Hand-over note after the visit to a restaurant group.

They run their own dining rooms and want a serving robot in the shape of a waitress. She carries dishes on two trays from kitchen to table, speaks to the guests and goes back when a guest on either side sends her away. Their own caretakers will maintain her and the group pays for every repair. Wheels, motors, batteries and fuses must be changeable on site with hand tools.

What she has to do:
- Carry 5 kg on each tray, with bowls and glasses up to 120 mm tall on either. Tray rims between 0.75 and 1.15 m above the floor.
- Travel at up to 0.7 m/s and work an eight-hour shift on one charge.
- Follow the 30 mm magnetic strip already on their floors and read the 125 kHz cards laid at the tables.
- Slow and halt for people, chairs and table edges. When staff hit the stop, she must stand within 0.5 m with full trays. Switched off, she must still roll when pushed.

Where she has to fit:
- At most 1.8 m tall, 600 mm wide and 800 mm long, trays included.
- Turn on the spot within a 1.1 m circle.
- At most 65 kg empty, since two people carry her over steps.

The floors are level tile, often wet near the kitchen, with edges up to 3 mm. Drinks get spilled. A 50 N push at her shoulders, in any direction, must not topple her.

We expect 200 a year. It is a middle-priced product: it has to look finished from every side, but they compare it with a waiter's wages.

We have a general machine-building shop with machining, sheet metal, welding, printing, finishing and electronics assembly. Around it are the usual suppliers of castings, forgings, extrusions, springs, rubber, composites and mouldings of every kind, and catalogue parts.

The designer's answer:

**What the brief asks in numbers**

I allow 55 kg for the empty robot, so she weighs 65 kg, or 638 N, with full trays. A ramp of 0.5 m/s² takes 65 × 0.5 = 33 N. With about 12 N of rolling drag the wheels must pass 45 N. The overturning cases are full trays far ahead of the body, and 50 N at shoulder height, 1,286 mm up.

**Turning with trays held out in front**

1. *Two driven wheels on the body's centre line, castors ahead and behind.* The lower tray reaches 444 mm ahead, and its corner sweeps a radius of 472 mm, a 945 mm circle. With the driven axle 150 mm further back, the corner would sweep 615 mm, a 1.23 m circle, which the brief rules out. The track is 360 mm.

2. *Sprung wheels.* With four castors on the floor, a rigid wheel would hang free over a hollow. Each motor sits on a 4 mm steel swing arm. The spring gives 44 mm × 1.16 N/mm = 51 N at 156 mm from the pivot, or 80 N at the axle, 100 mm from it. The unit's own weight brings the tyre load to about 105 N. The pivot is only 42 mm above the floor, so each newton of braking lifts just 42/100 = 0.42 N off the tyre.

3. *Motors.* 0.7 m/s on a 127 mm wheel is 105 rpm. 45 N over two wheels is 45/2 × 0.0635 = 1.4 N·m each. A bought 24 V gear motor gives 150 rpm and 2 N·m, 4 N·m briefly. Its 300 N radial rating covers the tyre load.

**Keeping a tall figure upright**

4. *Heavy batteries, low and behind the axle.* Eight hours at 55 W is 440 Wh. Two 12 V, 22 Ah lead-acid blocks hold 528 Wh. They weigh 13.8 kg and stand 119 mm behind the axle. Full, the trays pull the centre of mass to about 31 mm ahead of it. A 4 kg lithium pack would let it go to 58 mm, and the push that topples her would fall to about 44 N. It would need ballast.

5. *Eight skids at the rim, 5 mm off the floor.* The castors must swivel inside the hem, so they cannot stand at the edge. The aluminium skids reach 230 mm fore and aft. They catch her at 3 to 5 degrees after a forward run, and at about 7 degrees in front after she has backed up. That heel carries her centre of mass, 479 mm up, about 60 mm further forward. In that worst case, loaded, she topples at 638 × (230 − 31 − 60)/1,286 = 69 N.

**Carrying the trays inside slim arms**

6. *A steel core in each arm.* A 3 mm nylon forearm alone has a bending stiffness of about 2.4 × 10⁸ N·mm² and creeps. A 20 × 3 steel tube has 1.25 × 10⁹. Payload, trays and frames come to about 128 N, 64 N per arm, at 336 mm from the shoulder pin: 21.5 N·m, or 36 MPa in the tube. If one arm took it all, it would see 72 MPa.

7. *One mast.* Bars from both shoulders bolt to a yoke on a 30 × 30 × 2 steel mast. Trays (39 N·m) and push (44 N·m) give 83,000/1,815 = 46 MPa at its foot, with the tube's rounded corners. Steel plates at stay and waist locate the shells.

8. *Trays.* The rims stand at 1,045 and 843 mm. Between the lower tray's floor and the lowest lead under the hands there are about 139 mm. The upper tray rests on a 2 mm steel carrier. Two hangers carry a welded frame in which the lower tray hangs by its rim.

**A skin that takes no load**

9. *Formed and rotomoulded shells.* Laminate means hand work on every shell, and injection tools for a skirt almost a metre high do not pay at 200 a year. The open skirt halves are vacuum-formed 4 mm ABS, parted at their widest line so that each leaves its tool. Torso, head and arms are closed, so they are rotomoulded nylon.

10. *Shells fixed at one end.* The torso is fast at the waist only, with 2 mm of play at the arms. The skirt hangs from the waist plate, and its hem slides 9 mm up and down on posts, which takes up forming, welding and warmth.

11. *Face.* A smoked acrylic visor on three magnets covers red LED eyes. It comes off with a suction cup.

**Seeing, stopping and power**

12. *Sensors.* A Hall bar between the front castors follows the strip, and a card reader hangs behind the axle. Two ultrasonic sensors look ahead low down and one looks back. Two time-of-flight sensors under the upper tray, tipped 15 degrees down, look for table edges and chairs. A photoelectric sensor watches the lower tray. Each hanger has a touch panel for the guest.

13. *Stop.* The button opens the drive relay, and a relay on each driver board shorts its motor through resistors. A second relay opens that short after some seconds, so staff can push her. There is no holding brake, since the floors are level.

14. *Leads.* One loom climbs the mast through grommets. The arms' leads plug in behind the screen. The motor leads bow under the middle plate to follow the swing arms. The back skirt's leads hang in a loop, so it can be drawn off and unplugged. A cover keeps drips off the main board.

**How the pieces are made at 200 a year**

- Bottom plate: 6 mm steel, laser cut, tapped, powder coated. Middle and top plates: aluminium, 4 and 6 mm, laser cut, tapped.
- Swing arms, carrier, stay, battery tray: laser cut and bent; tabs bent out of a larger sheet need relief cuts.
- Mast, plates, yoke and neck tube: welded in a jig.
- Hubs, pillars, posts, pins, skids: turned. Pivot and shoulder blocks: machined from aluminium.
- Skirt halves, hatch and its frame, trays, visor: vacuum formed, then routed.
- Neck sleeve, speaker cover, dish-sensor holder: sintered nylon. Panel cases, speaker block, waist lug: printed ABS.
- Bought: gear motors, castors, batteries, rail modules, sensors, screen, buttons, loudspeaker, bushes.

**Assembly, and the way back for repairs**

1. Castors, skids, strip sensor and reader go on the bottom plate; then pivot blocks, swing arms, posts and springs.
2. Lower pillars, middle plate, batteries, drivers, upper pillars, top plate.
3. Motors and wheels go in from below, with the base on the stand that is also to be supplied for repairs. A wheel slides off its shaft within its opening and drops out, and the motor follows downward.
4. Rail modules and boards, welded mast, loom, drip cover. The torso is lowered over the mast.
5. Front skirt, back skirt, hatch. The breaker and the main and logic fuses are behind the hatch; the back skirt comes off for the batteries and the fuse between them.
6. Arms, head, eyes, visor, carrier, hangers, panels. The screen closes the back and the trays go on.

**Check against the brief**

- Height 1,600, width 512, length about 711 mm, against 1,800, 600 and 800: met.
- Turning circle 945 mm against 1,100: met.
- Mass, 55 kg estimated against 65: to be tested on the scales.
- 5 kg per tray: met in the arm tubes and the mast, 72 and 46 MPa with the load in the middle of the trays, and (98 × 483 + 30 × 336)/597 = 96 and 97,400/1,815 = 54 MPa with it at their front edges, where the steel yields at 235; the joints and the carrier are to be tested, also with dishes at the front edge.
- Rims at 843 and 1,045 mm, within 750 to 1,150; 139 mm for dishes of 120 on the lower tray, and nothing above the upper one: met.
- 0.7 m/s: met; the motors allow 1.0 m/s.
- Eight hours: met with new batteries, 440 of 528 Wh. Ageing eats that margin. Below 440/528 = 83% of their capacity they miss the shift. So once a month, on a rest day, the caretakers open the main fuse's carrier and let a bought discharge tester draw 55 W from the full pack's outer poles, down to 23 V, at which the main board sends her home. If that lasts under 8.5 hours, which is 468 Wh or 89%, both batteries are changed.
- Strip, cards, speech and the guests' panels: to be tested on the customer's floor.
- Wet tile: to be tested. At a friction of 0.3 the tyres pass 56 N backward on the level. Each millimetre of droop takes 2.8 N off a tyre and puts the pivot 1 mm higher above its foot. With both wheels 3 mm low, the most that these floors ask, that leaves 2 × 0.3 × (105 − 3 × 2.8)/(1 + 0.3 × 0.45) = 51 N, against the 45 N needed. Full droop, 8 mm, would leave only 43 N. If the tile proves slicker, the controller must ramp more gently in reverse.
- 3 mm edges: missed from a standstill with full trays. The front castors carry about 292 N and need 0.54 × 292 = 158 N; peak torque gives 2 × 4/0.0635 = 126 N. Rolling over them is to be tested. The skids ground on much more than 4 mm. A stalled motor can't tell an edge from a foot at the hem. So when she stalls, the controller backs her off 0.2 m and she stands until staff have looked and pressed the start button; only then does she take the edge with a run. At 0.5 m/s² she reaches 0.3 m/s in 0.09 m. At 0.3 m/s she carries 65 × 0.3²/2 = 2.9 J, and lifting the front castors takes 292 × 0.003 = 0.9 J.
- 50 N push: to be tested; 69 N estimated.
- Stop within 0.5 m: to be tested; about 0.3 m estimated.
- Rolls when off: to be tested; the short must open first.
- Halting for obstacles: missed close to the hem. There is no bumper, and a low foot put in close to the hem goes unseen until a motor's current jumps or an encoder stalls. A pressure-sensitive edge low round the hem must cut the drives and brake the motors as the stop button does. Still to be worked out are its give, for which the 600 mm width leaves 44 mm on each side, and a speed close to people from which she stops within that give. Farther out, slowing and halting for people, chairs and table edges is to be tested from full speed with full trays.
- Repairs on site: met with hand tools for fuses and batteries. Wheels and motors stay open until the stand is in the model: for these she is lifted on to it, and a motor's leads are unplugged behind the back skirt. She could slip off loose blocks on to the caretaker, so a welded steel stand must be supplied with her. Eight 30 × 2 tubes on a flat floor ring take the skids 15 mm deep, down to a steel plug welded into each tube, and hold them 150 mm above the floor. The tubes leave 144 mm open at each side, through which the 127 mm wheel comes out under the hem.
- Spills: to be tested; only the main board has a cover. If drink gets through the 2 mm gap at the waist to the fuses or rail modules, these need covers too.
- Finished look: to be judged on the first robot; short black leads show under the hands.
- Middle price: not costed; parts and working hours at 200 a year must be priced before release.

The model that follows has neither the pressure-sensitive edge nor the stand yet; both hold up its release.

design.py (build123d, millimetres) builds the pieces and their assembly, and ends with product, the parts list, where each made piece names the folder of its shop programs. Its other words: bodies: what moves as one, the first standing still; joins: how the copies of a body hold; joints: a tree, each at 0 in the pose drawn; stops: copies that meet at the end of a range; rolls: how it runs on the floor; springs: their two ends; cables: drawn only; order: each copy with the way it comes from, and how far; show: about six seconds of the product at work; along: threaded on before the wire is fixed; carries: the load of its use; yearly: how many are made in a year; spec: the ratings, loads, sizes and flows of such a product; drives: what moves each axis; tools: tool points with their payload. Part 1 of 4:

FILE: design.py
import functools
import math

from build123d import *


# Restaurant serving robot that follows a magnetic floor strip. She faces -y, and +x is her left.
# Shells and frame are drawn where they stand, the arm's pieces in the arm's own plane, small pieces about their own origins.
SIDES = (1, -1)  # left, right
UP, DOWN = (Align.CENTER, Align.CENTER, Align.MIN), (Align.CENTER, Align.CENTER, Align.MAX)
CLEAR = {3: 3.4, 4: 4.5, 5: 5.5, 6: 6.6, 8: 9}  # clearance holes
GLUE = 0.15  # bond line
SHEET, PLATE, THICK_PLATE = 2, 4, 6  # stock thicknesses; a bend's inside radius is one thickness, unless named

# Rows: height, half width, front, back, widest line, fullness in front and behind (2 is an ellipse)
HEM, WAIST, JAW, CROWN = 25, 1010, 1372, 1600
SEAM_Y = -15  # the skirt's halves meet in one plane, so that each leaves its tool
SEAM_GAP, WAIST_GAP = 0.2, 2  # each half stops so far short of the seam, and of the torso
HEM_FLOAT = 9  # both halves hang from the waist plate, and slide so far up and down at the hem: 5 for forming, 3 for the welded mast, 1 for warmth
SKIRT_WALL, TORSO_WALL, HEAD_WALL, ARM_WALL = 4, 4, 3, 3
HEM_RING = 256, -258, 266  # half width, front, back
SKIRT = [(z, half, front, back, SEAM_Y, 2, 2) for z, half, front, back in [
    (0, *HEM_RING), (70, *HEM_RING), (140, *HEM_RING), (240, 255, -257, 262), (360, 247, -254, 247), (500, 227, -241, 217),
    (650, 195, -211, 176), (790, 156, -170, 134), (890, 123, -126, 99), (960, 100, -89, 80), (WAIST, 90, -70, 72), (1035, 88, -65, 70)]]
TORSO = [
    (995, 89, -73, 67, -19, 2, 2), (WAIST, 90, -70, 72, SEAM_Y, 2, 2), (1045, 97, -65, 90, -2, 2.1, 2.3), (1092, 113, -62, 113, 16, 2.3, 2.7),
    (1143, 127, -65, 131, 32, 2.6, 3.2), (1190, 137, -73, 136, 42, 2.9, 3.4), (1220, 144, -72, 136, 46, 2.9, 3.4), (1245, 150, -55, 135, 50, 2.7, 3.3),
    (1268, 148, -28, 132, 54, 2.4, 3), (1288, 130, 2, 126, 60, 2.2, 2.5), (1308, 88, 24, 119, 69, 2, 2), (1328, 52, 36, 115, 75, 2, 2),
    (1350, 41, 40, 113, 76, 2, 2), (JAW, 39, 39, 112, 76, 2, 2), (1385, 42, 36, 114, 76, 2, 2)]
HEAD = [(z, half, front, back, (front + back) / 2, 2.1, 2.1) for z, half, front, back in [
    (1362, 36, 43, 110), (JAW, 39, 38, 112), (1384, 45, 24, 119), (1402, 57, 7, 136), (1430, 73, -4, 160), (1460, 85, -7, 178), (1495, 91, -8, 187),
    (1530, 87, -3, 185), (1560, 72, 14, 171), (1583, 49, 40, 145), (1596, 24, 67, 118), (CROWN, 3, 89, 96)]]
# Arm, from the shoulder to the finger tips. Rows: front or upper edge (y, z), back or lower edge (y, z), half width outside and inside, fullness
ARM_X, ARM_TOE = 174, 8  # its plane crosses y = 0 here, and toes in by this angle
ARM = [
    (37, 1286, 51, 1286, 6, 16, 2.2), (24, 1282, 64, 1281, 19, 44, 2.3), (9, 1268, 79, 1265, 32, 58, 2.4), (2, 1245, 85, 1237, 40, 58, 2.4),
    (-1, 1215, 80, 1201, 42, 48, 2.2), (-8, 1185, 68, 1168, 40, 37, 2), (-19, 1148, 49, 1130, 37, 35, 2), (-37, 1098, 25, 1078, 33, 33, 2),
    (-54, 1058, 4, 1030, 31, 31, 2), (-66, 1039, -9, 997, 31, 31, 2), (-77, 1030, -32, 972, 31, 31, 2), (-91, 1025, -72, 966, 31, 31, 2),
    (-115, 1020, -112, 968, 31, 31, 2), (-160, 1018, -160, 973, 30, 30, 2.1), (-210, 1019, -210, 979, 30, 30, 2.3), (-255, 1025, -255, 984, 42, 42, 2.5),
    (-305, 1027, -305, 986, 53, 53, 2.6), (-345, 1026, -345, 991, 52, 52, 2.6), (-372, 1023, -372, 998, 40, 40, 2.4), (-385, 1017, -385, 1004, 19, 19, 2.1),
    (-388, 1013, -388, 1007, 8, 8, 2)]
SHOULDER_X, SHOULDER_Y, SHOULDER_Z = 139, 49, 1243  # middle of the arm's flat, which faces the torso
SHOULDER_GAP, TORSO_FLOAT = 2, 3.5  # the torso is fast at the waist only: its play to the arms' flats, and round shoulders and neck tube
ARMPIT_Z = 1166  # below it the arm hangs clear of the torso
ARM_BORE = 50  # opening in the shells' end walls
PALM_Z, WRIST_Y = 1019, -170  # the flat of the hand, and where it may begin
BACK_Y, SMALL_OF_BACK, BACK_SLANT = 118, 1135, 20  # flats for the screen and, below it, the buttons
BAND_PROUD, BAND_BEVEL = 2, 30  # a moulded band rises round each flank
BAND = [(-7, 1076), (9, 1084), (35, 1092), (74, 1109), (94, 1114), (93, 1086), (62, 1064), (22, 1049), (0, 1057)]  # its edge, seen from the front quarter
WAIST_BORE, WAIST_BORE_Y, BACK_BORE = 119, 1, 119  # openings in the torso
VISOR_BROW, VISOR_TEMPLE, VISOR_CHEEK, VISOR_CHIN = (0, 1518), (75, 1533), (63, 1461), (0, 1407)
VISOR_TEMPLE_R, VISOR_CHIN_R, VISOR_T, VISOR_GAP, VISOR_BACK_Y = 22, 42, 2, 0.4, 55
MAGNET_D, MAGNET_T, MAGNET_X, MAGNET_Z, MAGNET_BOSS, SPINE_W = 10, 3, 28, (1459, 1495), 14, 6  # the visor comes off with a suction cup
SPEAKER_Z, SOUND_HOLE = 968, 48
COVER_R, COVER_T, GRILLE_HOLE, GRILLE_PITCH, GRILLE_RINGS = 75, 2, 3, 7, 3  # the speaker's cover
BLOCK_W, BLOCK_DEEP, BLOCK_LUG, BLOCK_SCREW = 64, 16, 8, (24, -48)  # the speaker's block, by which the front skirt hangs
LUG_W, LUG_T, LUG_FRONT, LUG_FLANGE, LUG_FLANGE_Y, LUG_POST, LUG_PLAY = 70, 8, 38, 20, 56, (24, 48), 0.6  # the back skirt hangs by this lug on two posts
START_Z, DISH_SENSOR_Z, SONAR_Z = 903, 855, (171, 197)
SONAR_D, SONAR_L, SONAR_FLANGE = 18, 22, 20
DISH_SENSOR_D, DISH_SENSOR_L, DISH_SENSOR_FLANGE, DISH_WINDOW = 18, 45, 22, 30
DISH_DIP, DISH_SUNK, HOLDER_D, HOLDER_L = 4, 6, 40, 18  # its holder aims it below level, 17 over the middle of the lower tray's floor
HATCH_W, HATCH_H, HATCH_R, HATCH_Z, HATCH_GAP = 160, 165, 70, 887, 0.6  # it lies flush with the skirt
HATCH_LEDGE, HATCH_LAP, HATCH_FRAME_T, HATCH_SCREW_IN = 18, 12, 4, 7  # its frame reaches so far under hatch and skirt
REAR_SONAR_Z, CHARGE_Z, STOP_Z, POWER_Z = 184, 290, 1098, 1048
SCREEN_W, SCREEN_H, SCREEN_T, SCREEN_Z, SCREEN_PITCH, SCREEN_VIEW = 190, 130, 20, 1215, (170, 100), (154, 86)  # 7 inch

# ---- Trays and their frame
UPPER_TRAY, UPPER_Y = (430, 312), -268
LOWER_TRAY, LOWER_Y, LOWER_RIM_Z = (372, 276), -306, 843
TRAY_DEEP, TRAY_T, TRAY_RIM, TRAY_R, TRAY_DRAFT, TRAY_FLOOR_R, TRAY_PLAY = 20, 3, 9, 30, 20, 7, 0.5
PAD_D, PAD_H, PAD_PITCH = 12, 4, (165, 112)
CARRIER_L, CARRIER_WINDOW, CARRIER_WINDOW_X, CARRIER_EAR, CARRIER_TAB = 274, (80, 196), 60, 14, (-270, -213)
HANGER_X, HANGER_BAR, HANGER_FOOT_Z, HANGER_R = 191, 11, 849, 20  # its inner face, the height of its head, the top of its foot
HANGER_HEAD, HANGER_FOOT = (-375, -173), (-378, -200)
HANGER_LEG_TOP, HANGER_LEG_BOTTOM = (-272, -205), (-332, -262)
UPPER_SCREW_Y, UPPER_SCREW_Z, TAB_EDGE, FRAME_T = (-254, -232), 999, 9, 5
PANEL_W, PANEL_L, PANEL_H, PANEL_WALL, PANEL_R, PANEL_Y, PANEL_Z, PANEL_TILT, PANEL_KEY = 46, 76, 21, 2, 4, -250, 978, 20, 22  # exit panel
PANEL_BOSS, PANEL_POST, PANEL_MOUNT, PANEL_LEAD_V = 7, 7, (28, -30), -12
TOUCH_BOARD, TOUCH_PITCH = (36, 42), 27
KEY_FOAM_D = 8  # carries the electrode up to the key; 13 high when free and drawn as squeezed
TRAY_SENSOR, TRAY_SENSOR_X, TRAY_SENSOR_Y, TRAY_SENSOR_PITCH, TRAY_SENSOR_HOLE_Y = (31, 22, 11), 138, -403, 24, 6
SENSOR_TAB, SENSOR_BEND_Y, SENSOR_DIP = (33, 20), -386, 15  # tabs of the carrier tip these sensors toward the tables' edges

# ---- Base: all of it is hidden by the skirt
BASE_Z, BASE_D = 70, 490  # underside of the bottom plate
MIDDLE_Z, TOP_Z, DECK_R, DECK_FRONT, MIDDLE_BACK, TOP_BACK = 170, 400, 220, -195, 108, 195  # undersides and outlines of the upper plates
PILLAR_D, PILLAR_PITCH, PILLAR_THREAD, TOMMY_D = 16, (356, 184), 16, 5
CASTOR_R, CASTOR_ANGLES = 202, (-56, 45)  # front and rear, from +x: as far out as they can swivel inside the hem
SKID_R, SKID_ANGLES, SKID_D, SKID_Z, SKID_CHAMFER, SKID_BORE = 232, (22, 72), 24, 5, 3, (14, 11)
RAIL_T, RAIL_INSIDE_R, RAIL_SCREW_R, RAIL_LUG_R, RAIL_BORE, RAIL_SCREW_ANGLE, RAIL_ANGLE = 12, 238, 233, 13, 13, 62, 72  # hem rails
SKIRT_SCREW_STEP, SEAM_RAIL_W, SEAM_RAIL_Z, SEAM_RAIL_GAP = 36, 14, (95, 760), 0.25
WHEEL_D, WHEEL_W, TRACK, HUB_D, HUB_L, HUB_BOSS, HUB_DISH = 127, 32, 360, 107, 24, 28, 91
WHEEL_WASHER = 20
HUB_HOLE, HUB_HOLE_PCD, HUB_KEYWAY, TYRE_R, TYRE_CROWN = 20, 62, 7.8, 4, 0.5
FLANGE_X, GEARHEAD, GEARHEAD_L, MOTOR_D, MOTOR_L, ENCODER_D, ENCODER_L = 150, 60, 40, 58, 68, 48, 12  # gear motor, 60 flange
MOTOR_PCD, MOTOR_PILOT, MOTOR_THREAD, MOTOR_GLAND = 70, 26, 12, 98
SHAFT_D, SHAFT_COLLAR, SHAFT_SHOULDER, SHAFT_L, KEY_SEAT = 12, 15, 10, 23, 2.5  # key DIN 6885 A 4 x 4
PIVOT_Y, PIVOT_Z = -100, 42  # under the plate and far ahead, so that a newton of braking lifts only 0.42 N off the tyre
PIN_D, PIN_PLAY, PIN_HEAD, CLIP_GROOVE, CLIP_T = 10, 0.05, (14, 3), 8, 1
SWING_W, SWING_TOP, SWING_FRONT, SWING_ANGLE = 70, 114, -62, 4.6  # inside width; the wheel moves 8 up and down
CHEEK_HALF, CHEEK_HIGH, CHEEK_LEG = 34, 95, 26
SEAT_Z, SEAT_W, SEAT_L, SEAT_WEB = 66, 32, 42, 22  # the spring's seat, a tab bent in from the outer cheek
PIVOT_BLOCK, PIVOT_SCREW_PITCH, PIVOT_THREAD = (67.6, 30, 40), 40, 14
SPRING_X, SPRING_Y, SPRING_D, SPRING_WIRE, SPRING_COILS, SPRING_FREE = 125, 56, 28, 2.2, 12, 148  # 105 N on each wheel, and 2.8 N less for each mm of hollow; the castors carry the rest
POST_D, POST_SHANK, POST_SHOULDER_Z, POST_END_Z, POST_THREAD, POST_SLOT, BUFFER_D, BUFFER_T = 20, 10, 83.4, 44.8, 12, (12, 17), 18, 4
WELL_GAP, BRIDGE, WELL_R, WHEEL_PULL = 7, 44, 5, SHAFT_L + 3  # the openings for motor, swing arm and wheel; a wheel slides off its shaft in them, and drops out
BATTERY, BATTERY_FRONT, BATTERY_PLAY, BATTERY_POLE = (181, 77, 167), 42, 0.8, (78, 26)  # 12 V 22 Ah
POLE_D, POLE_H, BOOT_D, BOOT_H = 12, 10, 20, 14
LINK_FUSE, LINK_FUSE_PITCH, LINK_FUSE_EAR, LINK_STUD_L = (44, 24, 22), 58, 3, 12  # on the strap, between the two batteries
BATTERY_FENCE, STRAP_W, STRAP_FOOT, STRAP_SCREW, STRAP_GAP, STRAP_FOAM = 25, 30, 23, 14, 4, (25, 140, 6)
STRIP_SENSOR, STRIP_BRACKET_Y, STRIP_BRACKET_W, STRIP_BRACKET_L, STRIP_PITCH, STRIP_SLOT = (110, 25, 17), -208, 96, 31, 80, 10  # between the front castors
READER, READER_Y, READER_PITCH, READER_EAR = (80, 56, 18), 110, 94, 6
DIN_Y, DIN_L, DIN_PITCH = 150, 200, 180  # top hat rail EN 60715, 35 x 7.5
FUSE_RAIL_Y, FUSE_RAIL_L, FUSE_RAIL_PITCH, SHELF = 68, 60, 40, (50, 100)  # a second rail behind the hatch, on the skirt stay's shelf
BASE_MODULES = {  # place along the rail, width, length, height
    "Charge diode": (46, 18, 78, 50), "Drive relay": (18, 27, 80, 62), "Battery guard": (-6, 18, 82, 60), "Return terminal": (-28, 24, 60, 44), "Converter": (-59, 35, 90, 55)}
FUSES = {"Breaker": (-19, 18, 82, 72), "Main fuse": (0, 18, 78, 60), "Logic fuse": (19, 18, 78, 60)}
MODULES = BASE_MODULES | FUSES
LOOM_Y, LOOM_HOLE, POWER_LOOM, MOTOR_LEAD_HOLE = -66, 26, (97, 108), 18
BOARD_T, BOARD_HOLE = 1.6, 3.2
DRIVER_BOARD, DRIVER_PITCH, DRIVER_X, DRIVER_Y = (90, 70), (82, 62), 112, -48
MAIN_BOARD, MAIN_PITCH, MAIN_Y = (140, 100), (130, 90), -135
DRIVER_PLUGS = {"supply": (-20, -28), "signal": (18, -29), "motor": (-20, 28), "encoder": (24, 29)}
MAIN_PLUGS = {  # in three rows
    **{name: (x, 42) for name, x in zip(("right driver", "reader", "supply", "relay", "strip", "left driver"), (-48, -27, -10, 8, 26, 48))},
    **{name: (x, 28) for name, x in zip(("voice", "rear sonar", "gauge", "eyes", "screen", "arms", "radio"), (-55, -37, -21, -7, 6, 29, 53))},
    **{name: (20 * k - 30, -42) for k, name in enumerate(("lower sonar", "start", "dish sensor", "upper sonar"))}, "stop": (46, -41)}
VOICE_BOARD, VOICE_PITCH, VOICE_AT = (52, 38), (44, 30), (-130, -20)
RADIO, RADIO_PITCH, RADIO_AT = (46, 30, 16), 56, (130, -20)
DRIP_W, DRIP_L, DRIP_H, DRIP_FOOT, DRIP_PITCH = 164, 106, 64, 20, (186, 76)

# ---- Mast, shoulders and neck
MAST, MAST_WALL, MAST_Y, MAST_TOP, MAST_PLAY = 30, 2, 18, 1258, 0.4
FOOT, FOOT_PITCH, VENT = 130, 100, 8
TIE, TIE_Z = (4.8, 1.2), (620, 720, 890)  # cable ties round mast and loom
STAY_Z, STAY_Y, STAY_W, STAY_MIDDLE, STAY_TAB, STAY_HOLE = 782, -3, 20, (96, 80), 12, 7  # the skirt's holes leave 1.5 of play all round the screws
WAIST_PLATE, WAIST_PITCH, MAST_SLOT, MAST_SLOT_Y = (85, 50, 82), (144, 32), (70, 12), -9  # half width, ahead of and behind the seam
YOKE_T, YOKE_BEND, YOKE_W, YOKE_LOW, YOKE_TOP, YOKE_LEG_W, YOKE_SCREW_X = 8, 1.5, 110, 1200, 1283, 44, (26, 46)
CHEST_BOARD, CHEST_PITCH, CHEST_Z = (76, 30), (68, 22), 1216  # the arms' leads plug in here, behind the screen
CHEST_PLUGS = {"loom": (0, -7), "left panel": (-20, 6), "left sensor": (-7, 6), "right sensor": (7, 6), "right panel": (20, 6)}
NECK_Y, NECK_D, NECK_BORE, NECK_TOP, NECK_SCREW_Z, NECK_RING_SQUEEZE = 76, 25, 15, 1451, 1440, 0.7
SLEEVE_D, SLEEVE_BORE, SLEEVE_SPIGOT, SLEEVE_FOOT, SLEEVE_TOP, SLEEVE_SLOT = 36, 25.4, 32, (58, 4), 1454, 16  # bonded in the head, slides on the neck tube
SLEEVE_PEG, SLEEVE_PEG_Y, SLEEVE_ARM = 4.2, 25, (10, 16)
BAR, BAR_START, SHOULDER_D, SHOULDER_L, SHOULDER_PCD, SHOULDER_THREAD = (20, 16), 16, 50, 57, 38, 14
DOWEL_D, DOWEL_L, DOWEL_DEEP, CORE_PIN_D, CORE_PIN_L, CORE_SCREW_X = 5, 16, 12, 8, 55, 12
LEAD_WAY, NOTCH_X, NOTCH_L = 12, -21, 26  # the arms' cable ways pass a 4-way JST PH plug
CORE_D, CORE_WALL, CORE_LEAN, CORE_Z, CORE_R, CORE_TOP, CORE_END = 20, 3, 20, 1003, 50, 20, -322  # the arm's steel core
HAND_SCREW_Y, HAND_INSERT_D, HAND_SLOT, WRIST_LEAD = (-235, -310), 14, 10, (-20, -266, 985)
EYE_X, EYE_Z, EYE_R, EYE_W, EYE_ARC, EYE_T = 31, 1468, 19, 6, 140, 3
MASK_Y, MASK_W, MASK_LOW, MASK_TOP, MASK_STEM, MASK_FOOT_Z, MASK_SCREW = 22, 116, 1464, 1503, 44, 1438, (15, 1446)
EYE_BOARD, EYE_BOARD_Z, EYE_PITCH, EYE_HOLE_Z, EYE_STANDOFF, EYE_PLUG = (48, 36), 1483, 38, 1495, 6, (5, -12)

# ---- Standard parts, with their makers' sizes
BUTTON_HEAD = {3: (5.7, 1.65, 2), 4: (7.6, 2.2, 2.5), 5: (9.5, 2.75, 3), 6: (10.5, 3.3, 4), 8: (14, 4.4, 5)}  # ISO 7380: across, high, socket
CAP_HEAD = {6: (10, 6, 5), 8: (13, 8, 6)}  # ISO 4762
PITCH = {3: 0.5, 4: 0.7, 5: 0.8, 6: 1, 8: 1.25}
TAPPING_D, TAPPING_L, TAPPING_PILOT = 2.9, 9.5, 2.3
CLINCH_HOLE, STANDOFF_HOLE = 5.4, 4.2
SENSOR_NUT, WASHER_T, M4_WASHER = (24, 4), 1.6, (12, 4.3, 1)
READER_SPACER, LUG_SPACER, HEM_SPACER = (8, 4.3, 20), (8, 4.3, 10), (12, 6.4, RAIL_T + 2 * HEM_FLOAT)  # outside, bore, length
CASTOR_D = 50  # wheel diameter
CASTOR_W = 20  # tread width
CASTOR_H = 70  # total height, floor to plate top
CASTOR_PL = 60  # plate length
CASTOR_PW = 60  # plate width
CASTOR_PT = 2  # plate thickness
CASTOR_HX = 48  # bolt holes apart, along the plate's length
CASTOR_HY = 48  # bolt holes apart, along its width
CASTOR_HOLE = 6.2  # bolt hole
CASTOR_OFF = 23  # axle behind the swivel axis
CASTOR_HUB = 25  # hub length, between the fork's legs
CASTOR_AXLE = 6  # axle bolt
CASTOR_T = 2  # fork sheet thickness
CASTOR_RACE = 40  # diameter of the swivel bearing
CASTOR_RH = 8  # height of the swivel bearing
STOP_D = 22  # threaded body in the hole
STOP_COLLAR = 29.5  # collar diameter
STOP_COLLAR_H = 11  # collar height
STOP_HEAD = 40  # mushroom head diameter
STOP_HEAD_H = 19  # head height
STOP_RISE = 39  # head's top above the panel, without a key
STOP_TRAVEL = 5  # travel to the latch
STOP_KEY_D = 0  # lock barrel in the head, 0 for twist release
STOP_PANEL = 2  # panel thickness that it is drawn for
STOP_MAX_PANEL = 5  # thickest panel
STOP_NUT = 29  # fixing ring diameter
STOP_NUT_H = 6  # fixing ring height
STOP_DEEP = 47  # depth behind the panel's front, without solder tabs
STOP_BLOCK_W = 10  # width of one contact block
STOP_BLOCK_L = 38  # length of the contact blocks
STOP_BLOCKS = 2  # contact blocks side by side
STOP_SCREW = 5.5  # head of a terminal screw, turned from behind (0: solder tabs)
STOP_TERM_W = 0  # solder tab's width (0: screw terminals)
STOP_TERM_T = 0  # solder tab's thickness
STOP_TERM_L = 0  # solder tab's length
PUSH_BARREL = 22  # barrel thread, major diameter
PUSH_HEAD = 25  # head diameter
PUSH_HEAD_H = 2.2  # head height
PUSH_BUTTON = 17  # button diameter
PUSH_RAISE = 0.3  # how far the button stands above the head
PUSH_TRAVEL = 3  # button travel
PUSH_THREAD_L = 16  # threaded length behind the panel's front
PUSH_DEPTH = 30  # depth behind the panel's front, without the tabs
PUSH_TABS = [[-5.5, 0], [0, 0], [5.5, 0], [0, -5.5], [0, 5.5]]  # tabs' places, x and y
PUSH_TAB_L = 7  # tab length
PUSH_NUT = 25  # nut across flats
PUSH_PANEL = 2  # panel thickness for which the nut is drawn
PUSH_RING = [19.4]  # diameter of the light ring, on lit sizes
SPEAKER_W = 40  # frame's width, both ways
SPEAKER_DEEP = 18  # depth behind the flange
SPEAKER_CUT = 37  # cut-out
SPEAKER_PITCH = 33  # between the screw holes, both ways
SPEAKER_HOLE = 3.2  # screw hole
SPEAKER_TRAY = 8  # basket depth
SPEAKER_MAG = 30  # magnet diameter
SPEAKER_MAG_T = 6  # magnet thickness
SPEAKER_MAG_ID = 14  # magnet's hole
SPEAKER_PLATE = 2  # thickness of each steel plate at the magnet
BUSH_BORE = 10  # shaft diameter
BUSH_OD = 12  # housing bore
BUSH_L = 15  # length in all, flange included
BUSH_FLANGE = 18  # flange diameter
BUSH_T = 1  # flange thickness
BUSH_CH = 0.8  # length of the lead-in outside
KEY_B = 4  # width
KEY_H = 4  # height
KEY_L = 20  # length over the round ends
KEY_CHAMFER = 0.2  # chamfer of the long edges
SOCKET_PIN = 2.45  # centre pin
SOCKET_MOUTH = 6.3  # opening for the plug
SOCKET_FLANGE = 13.8  # flange diameter
SOCKET_FLANGE_H = 2  # flange height
SOCKET_NECK = 12  # major diameter of the neck's thread
SOCKET_FLATS = 11  # across the neck's two flats
SOCKET_LEN = 14  # neck length behind the panel's front
SOCKET_DEEP = 10  # depth that the plug enters
SOCKET_PANEL = 2  # panel thickness as drawn
SOCKET_NUT = 14  # nut, across flats
SOCKET_NUT_H = 4.3  # nut height
SOCKET_TAGS = [[0, 0], [0, -4], [0, 4]]  # solder tags, as [x, y]: centre pin, sleeve, switch
SOCKET_TAG = [2.2, 0.4, 4.5]  # tag: width, thickness, length
STANDOFF_M = 3  # both threads, major diameter
STANDOFF_PITCH = 0.5  # thread pitch
STANDOFF_L = 10  # length of the hexagon, the height that it gives
STANDOFF_STUD = 6  # stud length
STANDOFF_AF = 5.5  # width across flats
STANDOFF_DEPTH = 6  # female thread depth
SPACER_EDGE = 0.2  # edge break

# ---- Places that follow from the sizes
BASE_TOP, MIDDLE_TOP, TOP_TOP = BASE_Z + THICK_PLATE, MIDDLE_Z + PLATE, TOP_Z + THICK_PLATE
AXLE_Z, SWING_X = WHEEL_D / 2, FLANGE_X - SWING_W / 2
SKIRT_TOP, RAIL_Z, LUG_Z = WAIST - WAIST_GAP, BASE_TOP + HEM_FLOAT, WAIST - PLATE - LUG_SPACER[2]
BATTERY_Z, BATTERY_BACK = BASE_TOP + SHEET, BATTERY_FRONT + 2 * BATTERY[1]
BATTERY_Y, STRAP_TOP = (BATTERY_FRONT + BATTERY_BACK) / 2, BATTERY_Z + BATTERY[2] + STRAP_GAP + SHEET
CARRIER_TOP = PALM_Z + SHEET
YOKE_Y = MAST_Y + MAST / 2 + YOKE_T  # its back, where the shoulder bars lie
FRAME_Z = LOWER_RIM_Z - TRAY_T - FRAME_T
SHOULDER = Vector(0, SHOULDER_Y / math.cos(math.radians(ARM_TOE)), SHOULDER_Z)  # in the arm's plane, like the next three
CORE_WAY = Vector(0, math.sin(math.radians(CORE_LEAN)), math.cos(math.radians(CORE_LEAN)))
ARMPIT, ELBOW = (SHOULDER - CORE_WAY * ((SHOULDER_Z - z) / CORE_WAY.Z) for z in (ARMPIT_Z, CORE_Z))
MITRE = Plane(ELBOW, x_dir=(1, 0, 0), z_dir=CORE_WAY + Vector(0, 1, 0))  # the shells part at the elbow, to slide on the core's two legs
ARM_AT = {s: Location((s * ARM_X, 0, 0), (0, 0, -s * ARM_TOE)) for s in SIDES}
CORE_UP = {s: Plane(ARM_AT[s]).y_dir * CORE_WAY.Y + Vector(0, 0, CORE_WAY.Z) for s in SIDES}
CORE_OUT = ARM_X + SHOULDER_Y * math.tan(math.radians(ARM_TOE)) - SHOULDER_X  # from the shoulder's flat to the core's axis
CORE_SKEW = math.degrees(math.asin(CORE_UP[1].X))
SHOULDER_AT = {s: Location(Plane((s * SHOULDER_X, SHOULDER_Y, SHOULDER_Z), x_dir=(0, CORE_UP[s].Y, CORE_UP[s].Z), z_dir=(s, 0, 0))) for s in SIDES}
MOTOR_AT = {s: Location(Plane((s * FLANGE_X, 0, AXLE_Z), x_dir=(0, 0, 1), z_dir=(s, 0, 0))) for s in SIDES}
PANEL_AT = {s: Pos(s * (HANGER_X + SHEET), PANEL_Y, PANEL_Z) * Rot(-PANEL_TILT, 0, 0) * Location(Plane((0, 0, 0), x_dir=(0, s, 0), z_dir=(s, 0, 0))) for s in SIDES}
SCREEN_AT = Location(Plane((0, BACK_Y, SCREEN_Z), x_dir=(-1, 0, 0), z_dir=(0, 1, 0)))
SMALL_FLAT = Plane((0, BACK_Y, SMALL_OF_BACK), x_dir=(-1, 0, 0), z_dir=(0, math.cos(math.radians(BACK_SLANT)), -math.sin(math.radians(BACK_SLANT))))
STOP_AT, POWER_AT = (Location(SMALL_FLAT) * Pos(0, (z - SMALL_OF_BACK) / math.cos(math.radians(BACK_SLANT))) for z in (STOP_Z, POWER_Z))
MAIN_AT = Pos(0, MAIN_Y, TOP_TOP + STANDOFF_L)
DRIVER_AT = {s: Pos(s * DRIVER_X, DRIVER_Y, MIDDLE_TOP + STANDOFF_L) for s in SIDES}
CHEST_AT = Location(Plane((0, YOKE_Y + STANDOFF_L, CHEST_Z), x_dir=(-1, 0, 0), z_dir=(0, 1, 0)))
SENSOR_TAB_AT = {s: Location((s * TRAY_SENSOR_X, SENSOR_BEND_Y, PALM_Z + SHEET / 2), (SENSOR_DIP, 0, 0)) for s in SIDES}
TRAY_SENSOR_AT = {s: SENSOR_TAB_AT[s] * Pos(0, TRAY_SENSOR_Y - SENSOR_BEND_Y, -SHEET / 2) for s in SIDES}
VOICE_PLACE = Pos(*VOICE_AT, TOP_TOP + STANDOFF_L)
EYE_BOARD_AT = {s: Location(Plane((s * EYE_X, MASK_Y + EYE_STANDOFF + BOARD_T, EYE_BOARD_Z), x_dir=(1, 0, 0), z_dir=(0, -1, 0))) for s in SIDES}


def corners(pitch, middle=(0, 0)):
    return [(middle[0] + i * pitch[0] / 2, middle[1] + j * pitch[1] / 2) for j in (-1, 1) for i in SIDES]


def polar(r, angle):
    return r * math.cos(math.radians(angle)), r * math.sin(math.radians(angle))


PILLARS = corners(PILLAR_PITCH)
CASTOR_PLATE_AT = [Rot(0, 0, 90 - s * (90 - angle)) * Pos(CASTOR_R, 0, BASE_Z) for angle in CASTOR_ANGLES for s in SIDES]  # each square to the plate's rim
CASTOR_BOLTS = [tuple((place * Pos(*p)).position)[:2] for place in CASTOR_PLATE_AT for p in corners((CASTOR_HX, CASTOR_HY))]
HEM_SCREWS = {end: [polar(RAIL_SCREW_R, 90 * end + k * RAIL_SCREW_ANGLE) for k in steps] for end, steps in ((-1, (-1, 1)), (1, (-1, 0, 1)))}  # front, rear
SKIDS = [p for angle in SKID_ANGLES for p in corners(polar(2 * SKID_R, angle))]
PIVOT_SCREWS = [(s * SWING_X + j * PIVOT_SCREW_PITCH / 2, PIVOT_Y) for s in SIDES for j in (-1, 1)]
POSTS = [(s * SPRING_X, SPRING_Y) for s in SIDES]
STRAP_SCREWS = [(0, BATTERY_FRONT - STRAP_SCREW), (0, BATTERY_BACK + STRAP_SCREW)]
BRACKET_SCREWS = [(s * STRIP_PITCH / 2, STRIP_BRACKET_Y + STRIP_BRACKET_L - TAB_EDGE) for s in SIDES]
READER_SCREWS = [(s * READER_PITCH / 2, READER_Y) for s in SIDES]
DIN_SCREWS = [(s * DIN_PITCH / 2, DIN_Y) for s in SIDES]
FUSE_RAIL_SCREWS = [(0, FUSE_RAIL_Y + s * FUSE_RAIL_PITCH / 2) for s in SIDES]
LINK_STUDS = [(0, BATTERY_Y + s * LINK_FUSE_PITCH / 2) for s in SIDES]
DRIVER_POSTS = [p for s in SIDES for p in corners(DRIVER_PITCH, (s * DRIVER_X, DRIVER_Y))]
MAIN_HOLES = [*corners(MAIN_PITCH), (0, 10)]
TOP_POSTS = [*((x, y + MAIN_Y) for x, y in MAIN_HOLES), *corners(VOICE_PITCH, VOICE_AT)]
RADIO_SCREWS = [(RADIO_AT[0] + s * RADIO_PITCH / 2, RADIO_AT[1]) for s in SIDES]
DRIP_SCREWS, FOOT_BOLTS = corners(DRIP_PITCH, (0, MAIN_Y)), corners((FOOT_PITCH, FOOT_PITCH), (0, MAST_Y))
WAIST_SCREWS = corners(WAIST_PITCH)
BLOCK_SCREWS, LUG_POSTS = ([(s * x, y) for s in SIDES] for x, y in (BLOCK_SCREW, LUG_POST))
MOTOR_SCREWS = [polar(MOTOR_PCD / 2, a) for a in (45, 135, 225, 315)]
SHOULDER_SCREWS, SHOULDER_DOWELS = ([polar(SHOULDER_PCD / 2, a + k) for k in (0, 180)] for a in (90, 45))  # the heads stand off the bar's flats, clear of its 3 mm fillet weld
HAND_SCREWS = [tuple((ARM_AT[s] * Pos(0, y)).position)[:2] for s in SIDES for y in HAND_SCREW_Y]
TRAY_SENSOR_SCREW_AT = [TRAY_SENSOR_AT[s] * Pos(j * TRAY_SENSOR_PITCH / 2, TRAY_SENSOR_HOLE_Y, SHEET) for s in SIDES for j in SIDES]
MASK_SCREW_AT = [Location((s * MASK_SCREW[0], MASK_Y, MASK_SCREW[1]), (90, 0, 0)) for s in SIDES]
PANEL_SCREWS = [(s * PANEL_MOUNT[0] / 2, PANEL_MOUNT[1]) for s in SIDES]
TOUCH_SCREWS = [(s * TOUCH_PITCH / 2, 0) for s in SIDES]
EYE_HOLES = [(s * EYE_PITCH / 2, EYE_HOLE_Z - EYE_BOARD_Z) for s in SIDES]
MAGNETS = [*((s * MAGNET_X, MAGNET_Z[0]) for s in SIDES), (0, MAGNET_Z[1])]
GRILLE = [(0, 0), *(polar(n * GRILLE_PITCH, 60 * k / n) for n in range(1, GRILLE_RINGS + 1) for k in range(6 * n))]


# ---- Sculpted bodies
def smoothed(rows, count):
    """Rows at even steps on smooth curves through the given ones."""
    steps = [max(math.dist(a[:2], b[:2]), math.dist(a[2:4], b[2:4]), abs(a[4] - b[4])) for a, b in zip(rows, rows[1:])]
    rates = [[(v - u) / h for u, v in zip(a, b)] for a, b, h in zip(rows, rows[1:], steps)]
    slopes = [rates[0], *([(p * j + q * h) / (h + j) * (p != 0 != q) for p, q in zip(a, b)] for a, b, h, j in zip(rates, rates[1:], steps, steps[1:])), rates[-1]]
    out = []
    for i in range(count):
        s, k = i * sum(steps) / (count - 1), 0
        while k < len(steps) - 1 and s > steps[k]:
            s, k = s - steps[k], k + 1
        t, h = s / steps[k], steps[k]
        out.append([(1 + 2 * t) * (1 - t) ** 2 * a + t * (1 - t) ** 2 * h * p + t * t * (3 - 2 * t) * b + t * t * (t - 1) * h * q for a, b, p, q in zip(rows[k], rows[k + 1], slopes[k], slopes[k + 1])])
    return out


def ring(middle, front, back, left, right, full_front, full_back, count=24):
    """Points round a section, from the back: its front and back points, and its half widths at the middle."""
    points = []
    for k in range(count):
        c, s = math.cos(2 * math.pi * k / count), -math.sin(2 * math.pi * k / count)
        n = full_back if c > 0 else full_front
        r = (abs(c) ** n + abs(s) ** n) ** (-1 / n)
        points.append(middle + ((back if c > 0 else front) - middle) * (abs(c) * r) + Vector((left if s > 0 else right) * s * r, 0, 0))
    return points


def upright_rings(rows, count):
    return [ring(Vector(0, mid, z), Vector(0, front, z), Vector(0, back, z), half, half, nf, nb) for z, half, front, back, mid, nf, nb in smoothed(rows, count)]


def arm_rings(count):
    rows = smoothed(ARM, count)[::-1]
    return [ring(Vector(0, (y0 + y1) / 2, (z0 + z1) / 2), Vector(0, y0, z0), Vector(0, y1, z1), outside, inside, n, n) for y0, z0, y1, z1, outside, inside, n in rows]


def skin(rings, depth):
    """The loft through the rings, or the surface that lies so deep under it."""
    sunk = []
    for i, points in enumerate(rings):
        below, above = rings[max(i - 1, 0)], rings[min(i + 1, len(rings) - 1)]
        moved = [p - (points[(k + 1) % len(points)] - points[k - 1]).cross(above[k] - below[k]).normalized() * depth for k, p in enumerate(points)]
        if i in (0, len(rings) - 1):  # the ends stay flat
            way = (points[0] - points[8]).cross(points[0] - points[16]).normalized()
            level = sum(p.dot(way) for p in moved) / len(moved)
            moved = [p + way * (level - p.dot(way)) for p in moved]
        sunk.append(Wire([Edge.make_spline(moved, periodic=True, parameters=list(range(len(moved) + 1)))]))
    return Solid.make_loft(sunk)


@functools.cache
def skirt_body(depth=0):
    return skin(upright_rings(SKIRT, 20), depth)


@functools.cache
def torso_loft(depth=0):
    return skin(upright_rings(TORSO, 36), depth)


@functools.cache
def head_loft(depth=0):
    return skin(upright_rings(HEAD, 30), depth)


@functools.cache
def arm_loft(depth=0):
    return skin(arm_rings(120), depth)


def band_body(depth=0, count=48):
    """The left flank's band with its bevelled edge, or the room so deep under it."""
    view, bevel = Plane((0, 0, 0), x_dir=(1, 1, 0), z_dir=(1, -1, 0)), math.radians(BAND_BEVEL)
    edge = Edge.make_spline([view.from_local_coords((*p, 300)) for p in BAND], periodic=True)
    points, normals = zip(*(met(torso_loft(), edge @ (k / count), -view.z_dir) for k in range(count)))
    rims = []
    for rise in (-1, BAND_PROUD + 1):
        inset = rise / math.tan(bevel) + depth * math.tan(bevel / 2)
        rim = [p + n * (rise - depth) + (points[(k + 1) % count] - points[k - 1]).cross(n).normalized() * inset for k, (p, n) in enumerate(zip(points, normals))]
        rims.append(Wire([Edge.make_spline(rim, periodic=True, parameters=list(range(count + 1)))]))
    middle = sum(points, Vector()) / count
    return Solid.make_loft([Vertex(middle - view.z_dir * 40), *rims, Vertex(middle + view.z_dir * 200)], ruled=True) & torso_loft(depth - BAND_PROUD)


@functools.cache
def torso_body(depth=0):
    """The torso with its bands and flats, or the room so deep under them."""
    half, band = SHOULDER_X - SHOULDER_GAP - depth, band_body(depth)
    body = torso_loft(depth).fuse(band, band.mirror(Plane.YZ))
    body &= Pos(0, BACK_Y - depth, WAIST + depth) * Solid.make_box(2 * half, 300, JAW - WAIST - 2 * depth, Plane((-half, -300, 0)))
    return body.split(SMALL_FLAT.offset(-depth), Keep.BOTTOM)


@functools.cache
def head_body(depth=0):
    return head_loft(depth).split(Plane.XY.offset(JAW + depth))


@functools.cache
def upper_arm_body(depth=0):
    torso_side = Solid.make_box(100, 300, 200, Plane((SHOULDER_X + depth - 100, -100, ARMPIT_Z)))
    return arm_loft(depth).split(MITRE.offset(depth)) - ARM_AT[1].inverse() * torso_side


@functools.cache
def forearm_body(depth=0):
    return arm_loft(depth).split(MITRE.offset(-depth), Keep.BOTTOM) - Solid.make_box(200, 300, 50, Plane((-100, WRIST_Y - 300, PALM_Z - depth)))


def prism(outline, y0, y1):
    """A front view's outline (x, z), drawn out from y0 to y1."""
    return Solid.extrude(Pos(0, y0) * (Plane.XZ * outline), (0, y1 - y0, 0))


def visor_outline(grow=0):
    with BuildSketch() as outline:
        with BuildLine():
            ThreePointArc((-VISOR_TEMPLE[0], VISOR_TEMPLE[1]), VISOR_BROW, VISOR_TEMPLE)
            for s in SIDES:
                ThreePointArc((s * VISOR_TEMPLE[0], VISOR_TEMPLE[1]), (s * VISOR_CHEEK[0], VISOR_CHEEK[1]), VISOR_CHIN)
        make_face()
        fillet(outline.vertices().group_by(Axis.Y)[0], VISOR_CHIN_R)
        fillet(outline.vertices().group_by(Axis.Y)[-1], VISOR_TEMPLE_R)
        if grow:
            offset(amount=grow)
    return Face(Wire([Edge.make_three_point_arc(edge @ 0, edge @ 0.5, edge @ 1) for edge in outline.edges()]))


def hatch_outline(grow=0):
    with BuildSketch() as outline:
        with Locations((0, HATCH_Z)):
            RectangleRounded(HATCH_W + 2 * grow, HATCH_H + 2 * grow, HATCH_R + grow)
    return outline.face()


def cover_outline():
    with BuildSketch() as outline:
        with Locations((0, WAIST)):
            Circle(COVER_R)
        with Locations((0, SKIRT_TOP)):
            Rectangle(2 * COVER_R, 2 * COVER_R, align=(Align.CENTER, Align.MIN), mode=Mode.SUBTRACT)
        fillet(outline.vertices().group_by(Axis.Y)[-1], 3)
    return outline.face()


def met(body, start, way):
    """The first point and normal that a ray meets on the body."""
    start, way = Vector(start), Vector(way)
    return min(body.find_intersection_points(Axis(start, way)), key=lambda hit: (hit[0] - start).dot(way))


@functools.cache
def on_skirt(point, outward, depth=0):
    """The place on the skirt's surface in line with the point; its z points out, its y up the slope."""
    at, normal = met(skirt_body(depth), Vector(point) + Vector(outward) * 400, -Vector(outward))
    normal *= math.copysign(1, normal.dot(Vector(outward)))
    return Location(Plane(at, x_dir=Vector(0, 0, 1).cross(normal), z_dir=normal))


def seated(place, across, depth=0, inside=False):
    """The place moved along its z until a flat ring of that size lies against the skirt, outside or inside."""
    plane = Plane(place)
    hits = [met(skirt_body(depth), plane.from_local_coords((*polar(r, a), 20)), -plane.z_dir)[0] for r in (0.4 * across, across / 2) for a in range(0, 360, 90)]
    return place * Pos(0, 0, (min if inside else max)(plane.to_local_coords(p).Z for p in hits))


FRONT, REAR = (0, -1, 0), (0, 1, 0)
SPEAKER_AT, START_AT, DISH_SENSOR_AT, *SONAR_AT = (on_skirt((0, 0, z), FRONT) for z in (SPEAKER_Z, START_Z, DISH_SENSOR_Z, *SONAR_Z))
CHARGE_AT, REAR_SONAR_AT = (on_skirt((0, 0, z), REAR) for z in (CHARGE_Z, REAR_SONAR_Z))
DISH_AIM = Location((DISH_SENSOR_AT * Pos(0, 0, -SKIRT_WALL / 2)).position, (90 + DISH_DIP, 0, 0))
STAY_AT = {s: on_skirt((0, STAY_Y, STAY_Z), (s, 0, 0)) for s in SIDES}
HATCH_SCREW_AT = [on_skirt((x, 0, z), REAR) for x, z in corners(
    [size - 2 * HATCH_R + (HATCH_R - HATCH_SCREW_IN) * math.sqrt(2) for size in (HATCH_W, HATCH_H)], (0, HATCH_Z))]
HATCH_INSERT_AT = [place * Pos(0, 0, -SKIRT_WALL - GLUE) for place in HATCH_SCREW_AT]
SKIRT_SCREW_AT = [on_skirt((0, 0, RAIL_Z + RAIL_T / 2), polar(1, k * SKIRT_SCREW_STEP)) for k in (1, 2, 3, 4)]
SKIRT_INSERT_AT = [place * Pos(0, 0, -SKIRT_WALL - GLUE) for place in SKIRT_SCREW_AT]
FRONT_HOLES = [(SPEAKER_AT, SOUND_HOLE), (START_AT, 22.2), (DISH_SENSOR_AT, DISH_WINDOW + 2 * GLUE), *((p, SONAR_D + 0.2) for p in SONAR_AT)]
REAR_HOLES = [(CHARGE_AT, 12.2), (REAR_SONAR_AT, SONAR_D + 0.2), *((p, STAY_HOLE) for p in STAY_AT.values()), *((p, CLEAR[4]) for p in SKIRT_SCREW_AT)]
HATCH_HOLES = [(place, CLEAR[4]) for place in HATCH_SCREW_AT]
TORSO_HOLES = [
    (Location((0, WAIST_BORE_Y, WAIST), (180, 0, 0)), WAIST_BORE), *((Location((*p, WAIST), (180, 0, 0)), 5) for p in WAIST_SCREWS),
    (Pos(0, NECK_Y, JAW), NECK_D + 2 * TORSO_FLOAT), *((p * Pos(0, 0, -SHOULDER_GAP), SHOULDER_D + 2 * TORSO_FLOAT) for p in SHOULDER_AT.values()),
    (SCREEN_AT, BACK_BORE), *((SCREEN_AT * Pos(*p), 5) for p in corners(SCREEN_PITCH)), (STOP_AT, 22.3), (POWER_AT, 22.2)]
HEAD_HOLES = [(Location((0, NECK_Y, JAW), (180, 0, 0)), SLEEVE_SPIGOT), (Location((0, NECK_Y + SLEEVE_PEG_Y, JAW), (180, 0, 0)), SLEEVE_PEG)]
MITRE_HOLE = Location(MITRE) * Pos(0, -8)
UPPER_ARM_HOLES = [(ARM_AT[1].inverse() * SHOULDER_AT[1] * Rot(180, 0, 0), SHOULDER_D + 0.3), (MITRE_HOLE * Rot(180, 0, 0), ARM_BORE)]
FOREARM_HOLES = [(MITRE_HOLE, ARM_BORE), *((Pos(0, y, PALM_Z), HAND_INSERT_D + 0.2) for y in HAND_SCREW_Y), (Location(WRIST_LEAD, (180, 0, 0)), LEAD_WAY)]
HOLE_DEEP, INSERT_DEEP = 9, 7  # through one wall of a shell; under an insert


def open_up(holes, depth=HOLE_DEEP):
    for place, d in holes:
        add(place * Solid.make_cylinder(d / 2, depth + 4, Plane.XY.offset(-depth)), mode=Mode.SUBTRACT)


def bent_section(line, t, inside=1):
    """The section of a sheet whose middle runs through these corners; inside is the bends' radius in thicknesses."""
    line = [Vector(p) for p in line]
    ways = [(b - a).normalized() for a, b in zip(line, line[1:])]
    left = [Vector(-w.Y, w.X) for w in ways]
    mitres = [left[0], *((a + b) / (1 + a.dot(b)) for a, b in zip(left, left[1:])), left[-1]]
    face = Face(Wire.make_polygon([p - m * (t / 2) for p, m in zip(line, mitres)] + [p + m * (t / 2) for p, m in zip(line, mitres)][::-1]))
    for p, m, a, b in zip(line[1:], mitres[1:], ways, ways[1:]):
        inward = m * math.copysign(t / 2, a.cross(b).Z)
        for corner, radius in ((p + inward, inside * t), (p - inward, (inside + 1) * t)):
            face = face.fillet_2d(radius, [face.vertices().sort_by_distance(corner)[0]])
    return face


def near(shapes, points):
    return [shapes.sort_by_distance(Vector(p))[0] for p in points]


def holes_at(points, d):
    with Locations(*points):
        Circle(d / 2, mode=Mode.SUBTRACT)


def tapped_hole(d, depth):
    """A blind thread that runs down from z = 0, with the rest of its drilled hole."""
    core, floor = (d - PITCH[d]) / 2, depth + 3 * PITCH[d]
    section = [(0, 0), (d / 2, 0), (d / 2, -depth), (core, -depth), (core, -floor), (0, -floor - 0.6 * core)]
    return Solid.revolve(Plane.XZ * Face(Wire.make_polygon(section)), 360, Axis.Z)


def other_hand(part):
    with BuildPart() as twin:
        add(part)
        mirror(about=Plane.YZ, mode=Mode.REPLACE)
    return twin.part


# ---- Shells
def make_skirt_half(end, holes):
    with BuildPart() as shell:
        with Locations((0, SEAM_Y + end * SEAM_GAP, HEM)):
            Box(600, 300, SKIRT_TOP - HEM, align=(Align.CENTER, Align.MIN if end > 0 else Align.MAX, Align.MIN))
        add(skirt_body(), mode=Mode.INTERSECT)
        add(skirt_body(SKIRT_WALL), mode=Mode.SUBTRACT)
        open_up(holes)
    return shell.part


def make_skirt_front():
    return make_skirt_half(-1, FRONT_HOLES)


def make_skirt_back():
    with BuildPart() as shell:
        add(make_skirt_half(1, REAR_HOLES))
        add(prism(hatch_outline(HATCH_GAP), 0, 200), mode=Mode.SUBTRACT)
    return shell.part


def make_hatch():
    with BuildPart() as hatch:
        add(prism(hatch_outline(), 0, 200))
        add(skirt_body(), mode=Mode.INTERSECT)
        add(skirt_body(SKIRT_WALL), mode=Mode.SUBTRACT)
        open_up(HATCH_HOLES)
    return hatch.part


def make_hatch_frame():
    """Bonded inside the skirt; the hatch lies on its ledge."""
    with BuildPart() as frame:
        add(prism(hatch_outline(HATCH_LAP) - hatch_outline(-HATCH_LEDGE), 0, 200))
        add(skirt_body(SKIRT_WALL + GLUE), mode=Mode.INTERSECT)
        add(skirt_body(SKIRT_WALL + GLUE + HATCH_FRAME_T), mode=Mode.SUBTRACT)
        open_up([(place, 5) for place in HATCH_INSERT_AT])
    return frame.part


def make_dish_holder():
    """Bonded behind the sloping skirt, with a spigot in its window; the sensor's seat is square to the beam."""
    with BuildPart() as holder:
        with Locations(DISH_AIM):
            Cylinder(HOLDER_D / 2, 2 * HOLDER_L)
        add(skirt_body(SKIRT_WALL + GLUE), mode=Mode.INTERSECT)
        add(skirt_body() & DISH_SENSOR_AT * Solid.make_cylinder(DISH_WINDOW / 2, 2 * SKIRT_WALL, Plane.XY.offset(-1.5 * SKIRT_WALL)))
        with Locations(DISH_AIM * Pos(0, 0, HOLDER_L)):
            CounterBoreHole(DISH_SENSOR_D / 2 + 0.2, DISH_SENSOR_FLANGE / 2 + 0.2, HOLDER_L + DISH_SUNK)
    return holder.part


def make_speaker_cover():
    with BuildPart() as cover:
        add(prism(cover_outline(), -200, SEAM_Y))
        add(skirt_body(-COVER_T - GLUE), mode=Mode.INTERSECT)
        add(skirt_body(-GLUE), mode=Mode.SUBTRACT)
        open_up([(SPEAKER_AT * Pos(*p), GRILLE_HOLE) for p in GRILLE])
    return cover.part

def make_speaker_block():
    back = Plane(SPEAKER_AT).offset(-BLOCK_DEEP)
    with BuildPart() as block:
        with BuildSketch(back):
            with Locations((0, BLOCK_W / 4)):
                RectangleRounded(BLOCK_W, 1.4 * BLOCK_W, 6)
            Circle(SPEAKER_W / 2, mode=Mode.SUBTRACT)
        extrude(amount=BLOCK_DEEP)
        with BuildSketch(back):
            with GridLocations(SPEAKER_PITCH, SPEAKER_PITCH, 2, 2):
                Circle(TAPPING_PILOT / 2)
        extrude(amount=TAPPING_L - 0.2, mode=Mode.SUBTRACT)
        with BuildSketch(Plane.XY.offset(WAIST - PLATE)):  # the lug that is screwed under the waist plate
            with Locations((0, BLOCK_SCREW[1] + BLOCK_LUG)):
                RectangleRounded(BLOCK_W, 30, 6, align=(Align.CENTER, Align.MAX))
            holes_at(BLOCK_SCREWS, CLEAR[4])
        extrude(amount=-BLOCK_LUG)
        split(bisect_by=Plane.XY.offset(WAIST - PLATE), keep=Keep.BOTTOM)
        add(skirt_body(SKIRT_WALL + GLUE), mode=Mode.INTERSECT)
    return block.part


def make_waist_lug():
    """Bonded inside the back skirt's top edge; its two forks slide on the posts under the waist plate, and rest on their washers."""
    slot = LUG_SPACER[0] + LUG_PLAY
    with BuildPart() as lug:
        with BuildSketch(Plane.XY.offset(LUG_Z)):
            with Locations((0, LUG_FRONT)):
                RectangleRounded(LUG_W, LUG_W, 2, align=(Align.CENTER, Align.MIN))
            with Locations(*LUG_POSTS):
                Circle(slot / 2, mode=Mode.SUBTRACT)
                Rectangle(slot, LUG_W, align=(Align.CENTER, Align.MAX), mode=Mode.SUBTRACT)
        extrude(amount=LUG_T)
        chamfer([edge for edge in lug.edges().filter_by(Axis.Z).group_by(Axis.Y)[0] if abs(abs(edge.center().X) - LUG_POST[0]) < slot / 2 + 0.1], 2)  # lead-in
        with Locations((0, LUG_FLANGE_Y, LUG_Z + LUG_T)):
            Box(LUG_W, LUG_W, LUG_FLANGE, align=(Align.CENTER, Align.MIN, Align.MAX))
        with Locations(Location((0, LUG_FRONT, LUG_Z), (45, 0, 0))):  # and a ramp that lifts the skirt on to the washers
            Box(LUG_W, LUG_T / 2, LUG_T / 2, mode=Mode.SUBTRACT)
        add(skirt_body(SKIRT_WALL + GLUE), mode=Mode.INTERSECT)
    return lug.part


def make_hem_rail(end):
    """Holds the hem round and in place; it slides up and down on the hem posts."""
    half, front, back = HEM_RING
    with BuildPart() as rail:
        with BuildSketch():
            with Locations((0, SEAM_Y)):
                Ellipse(half - SKIRT_WALL - GLUE, abs((back if end > 0 else front) - SEAM_Y) - SKIRT_WALL - GLUE)
            Circle(RAIL_INSIDE_R, mode=Mode.SUBTRACT)
            Polygon((0, 0), *(polar(600, 90 * end + k * RAIL_ANGLE) for k in (-1, 0, 1)), align=None, mode=Mode.INTERSECT)
            with Locations(*HEM_SCREWS[end]):
                Circle(RAIL_LUG_R)
            holes_at(HEM_SCREWS[end], RAIL_BORE)
        extrude(amount=RAIL_T)
    return rail.part


def make_hem_rail_front():
    return make_hem_rail(-1)


def make_hem_rail_back():
    with BuildPart() as rail:
        add(make_hem_rail(1))
        open_up([(Pos(0, 0, -RAIL_Z) * place, 5) for place in SKIRT_INSERT_AT], INSERT_DEEP)
    return rail.part


def make_seam_rail():
    """Bonded half inside the front skirt's edge; the back skirt closes over its other half."""
    low, high = SEAM_RAIL_Z
    edge = [(met(skirt_body(SKIRT_WALL + SEAM_RAIL_GAP), (400, SEAM_Y, z), (-1, 0, 0))[0].X, z) for z in range(low, high + 1, 35)]
    inner = [(x - SEAM_RAIL_W, z) for x, z in edge]
    with BuildPart() as rail:
        with BuildSketch(Plane.XZ):
            with BuildLine():
                for points in (edge, inner):
                    Spline(*points)
                for k in (0, -1):
                    Line(edge[k], inner[k])
            make_face()
        extrude(amount=RAIL_T / 2, both=True)
    return rail.part


def make_shell(body, wall, holes):
    with BuildPart() as shell:
        add(body())
        add(body(wall), mode=Mode.SUBTRACT)
        open_up(holes)
    return shell.part


def make_torso():
    return make_shell(torso_body, TORSO_WALL, TORSO_HOLES)


def make_head():
    with BuildPart() as head:
        add(make_shell(head_body, HEAD_WALL, HEAD_HOLES))
        add(prism(visor_outline(VISOR_GAP), -20, VISOR_BACK_Y), mode=Mode.SUBTRACT)
    return head.part


def make_neck_sleeve():
    """Carries the eye mask. The head stands on the torso at whatever height that has, and one screw through the slot clamps and clocks it."""
    floor, front = JAW + HEAD_WALL, NECK_Y - SLEEVE_D / 2
    with BuildPart() as sleeve:
        with Locations((0, NECK_Y, floor)):
            Cylinder(SLEEVE_D / 2, SLEEVE_TOP - floor, align=UP)
            Cylinder(SLEEVE_FOOT[0] / 2, SLEEVE_FOOT[1], align=UP)
            Cylinder(SLEEVE_SPIGOT / 2 - GLUE, HEAD_WALL - 0.5, align=DOWN)
            with Locations((0, SLEEVE_PEG_Y)):
                Cylinder(SLEEVE_PEG / 2 - GLUE, HEAD_WALL - 0.5, align=DOWN)
        with Locations((0, front, NECK_SCREW_Z)):  # seat for the washer
            Box(2 * MASK_SCREW[0] + SLEEVE_ARM[0], SLEEVE_D / 2, 2 * (SLEEVE_TOP - NECK_SCREW_Z), align=(Align.CENTER, Align.MIN, Align.CENTER))
        with BuildSketch(Plane.XZ.offset(-front)):
            with Locations(*((s * MASK_SCREW[0], MASK_SCREW[1]) for s in SIDES)):
                Rectangle(*SLEEVE_ARM)
        extrude(amount=front - MASK_Y - SHEET)
        with Locations((0, NECK_Y, JAW)):
            Cylinder(SLEEVE_BORE / 2, SLEEVE_TOP - JAW, align=UP, mode=Mode.SUBTRACT)
            Cone(SLEEVE_BORE / 2 + 1.5, SLEEVE_BORE / 2, 1.5, align=UP, mode=Mode.SUBTRACT)  # lead-in
        with BuildSketch(Plane.XZ.offset(-front)):
            with Locations((0, NECK_SCREW_Z)):
                SlotOverall(SLEEVE_SLOT, CLEAR[6], rotation=90)
        extrude(amount=-SLEEVE_D / 2, mode=Mode.SUBTRACT)
        open_up([(place * Pos(0, 0, -SHEET), 5) for place in MASK_SCREW_AT], INSERT_DEEP)
    return sleeve.part


def make_neck_ring():
    """Steadies the torso's neck on the tube; drawn at its free size."""
    return make_ring(NECK_D + 2 * (TORSO_FLOAT + NECK_RING_SQUEEZE), NECK_D - 2 * NECK_RING_SQUEEZE, TORSO_WALL)


def make_visor():
    with BuildPart() as visor:
        add(prism(visor_outline(), -20, VISOR_BACK_Y))
        add(head_loft(), mode=Mode.INTERSECT)
        add(head_loft(VISOR_T), mode=Mode.SUBTRACT)
    return visor.part


def make_visor_foot():
    """Bonded behind the visor, between and below the eyes; its magnets hold on the eye mask."""
    with BuildPart() as foot:
        with BuildSketch(Plane.XZ.offset(-MASK_Y)):
            with Locations((0, MAGNET_Z[0])):
                SlotCenterToCenter(2 * MAGNET_X, MAGNET_BOSS)
                Rectangle(SPINE_W, MAGNET_Z[1] - MAGNET_Z[0], align=(Align.CENTER, Align.MIN))
            with Locations((0, MAGNET_Z[1])):
                Circle(MAGNET_BOSS / 2)
        extrude(amount=2 * MASK_Y)
        add(head_loft(VISOR_T + GLUE), mode=Mode.INTERSECT)
        with BuildSketch(Plane.XZ.offset(-MASK_Y)):
            with Locations(*MAGNETS):
                Circle(MAGNET_D / 2 + GLUE)
        extrude(amount=MAGNET_T, mode=Mode.SUBTRACT)
    return foot.part


@functools.cache
def make_upper_arm_left():
    return make_shell(upper_arm_body, ARM_WALL, UPPER_ARM_HOLES)


def make_upper_arm_right():
    return other_hand(make_upper_arm_left())


@functools.cache
def make_forearm_left():
    return make_shell(forearm_body, ARM_WALL, FOREARM_HOLES)


def make_forearm_right():
    return other_hand(make_forearm_left())
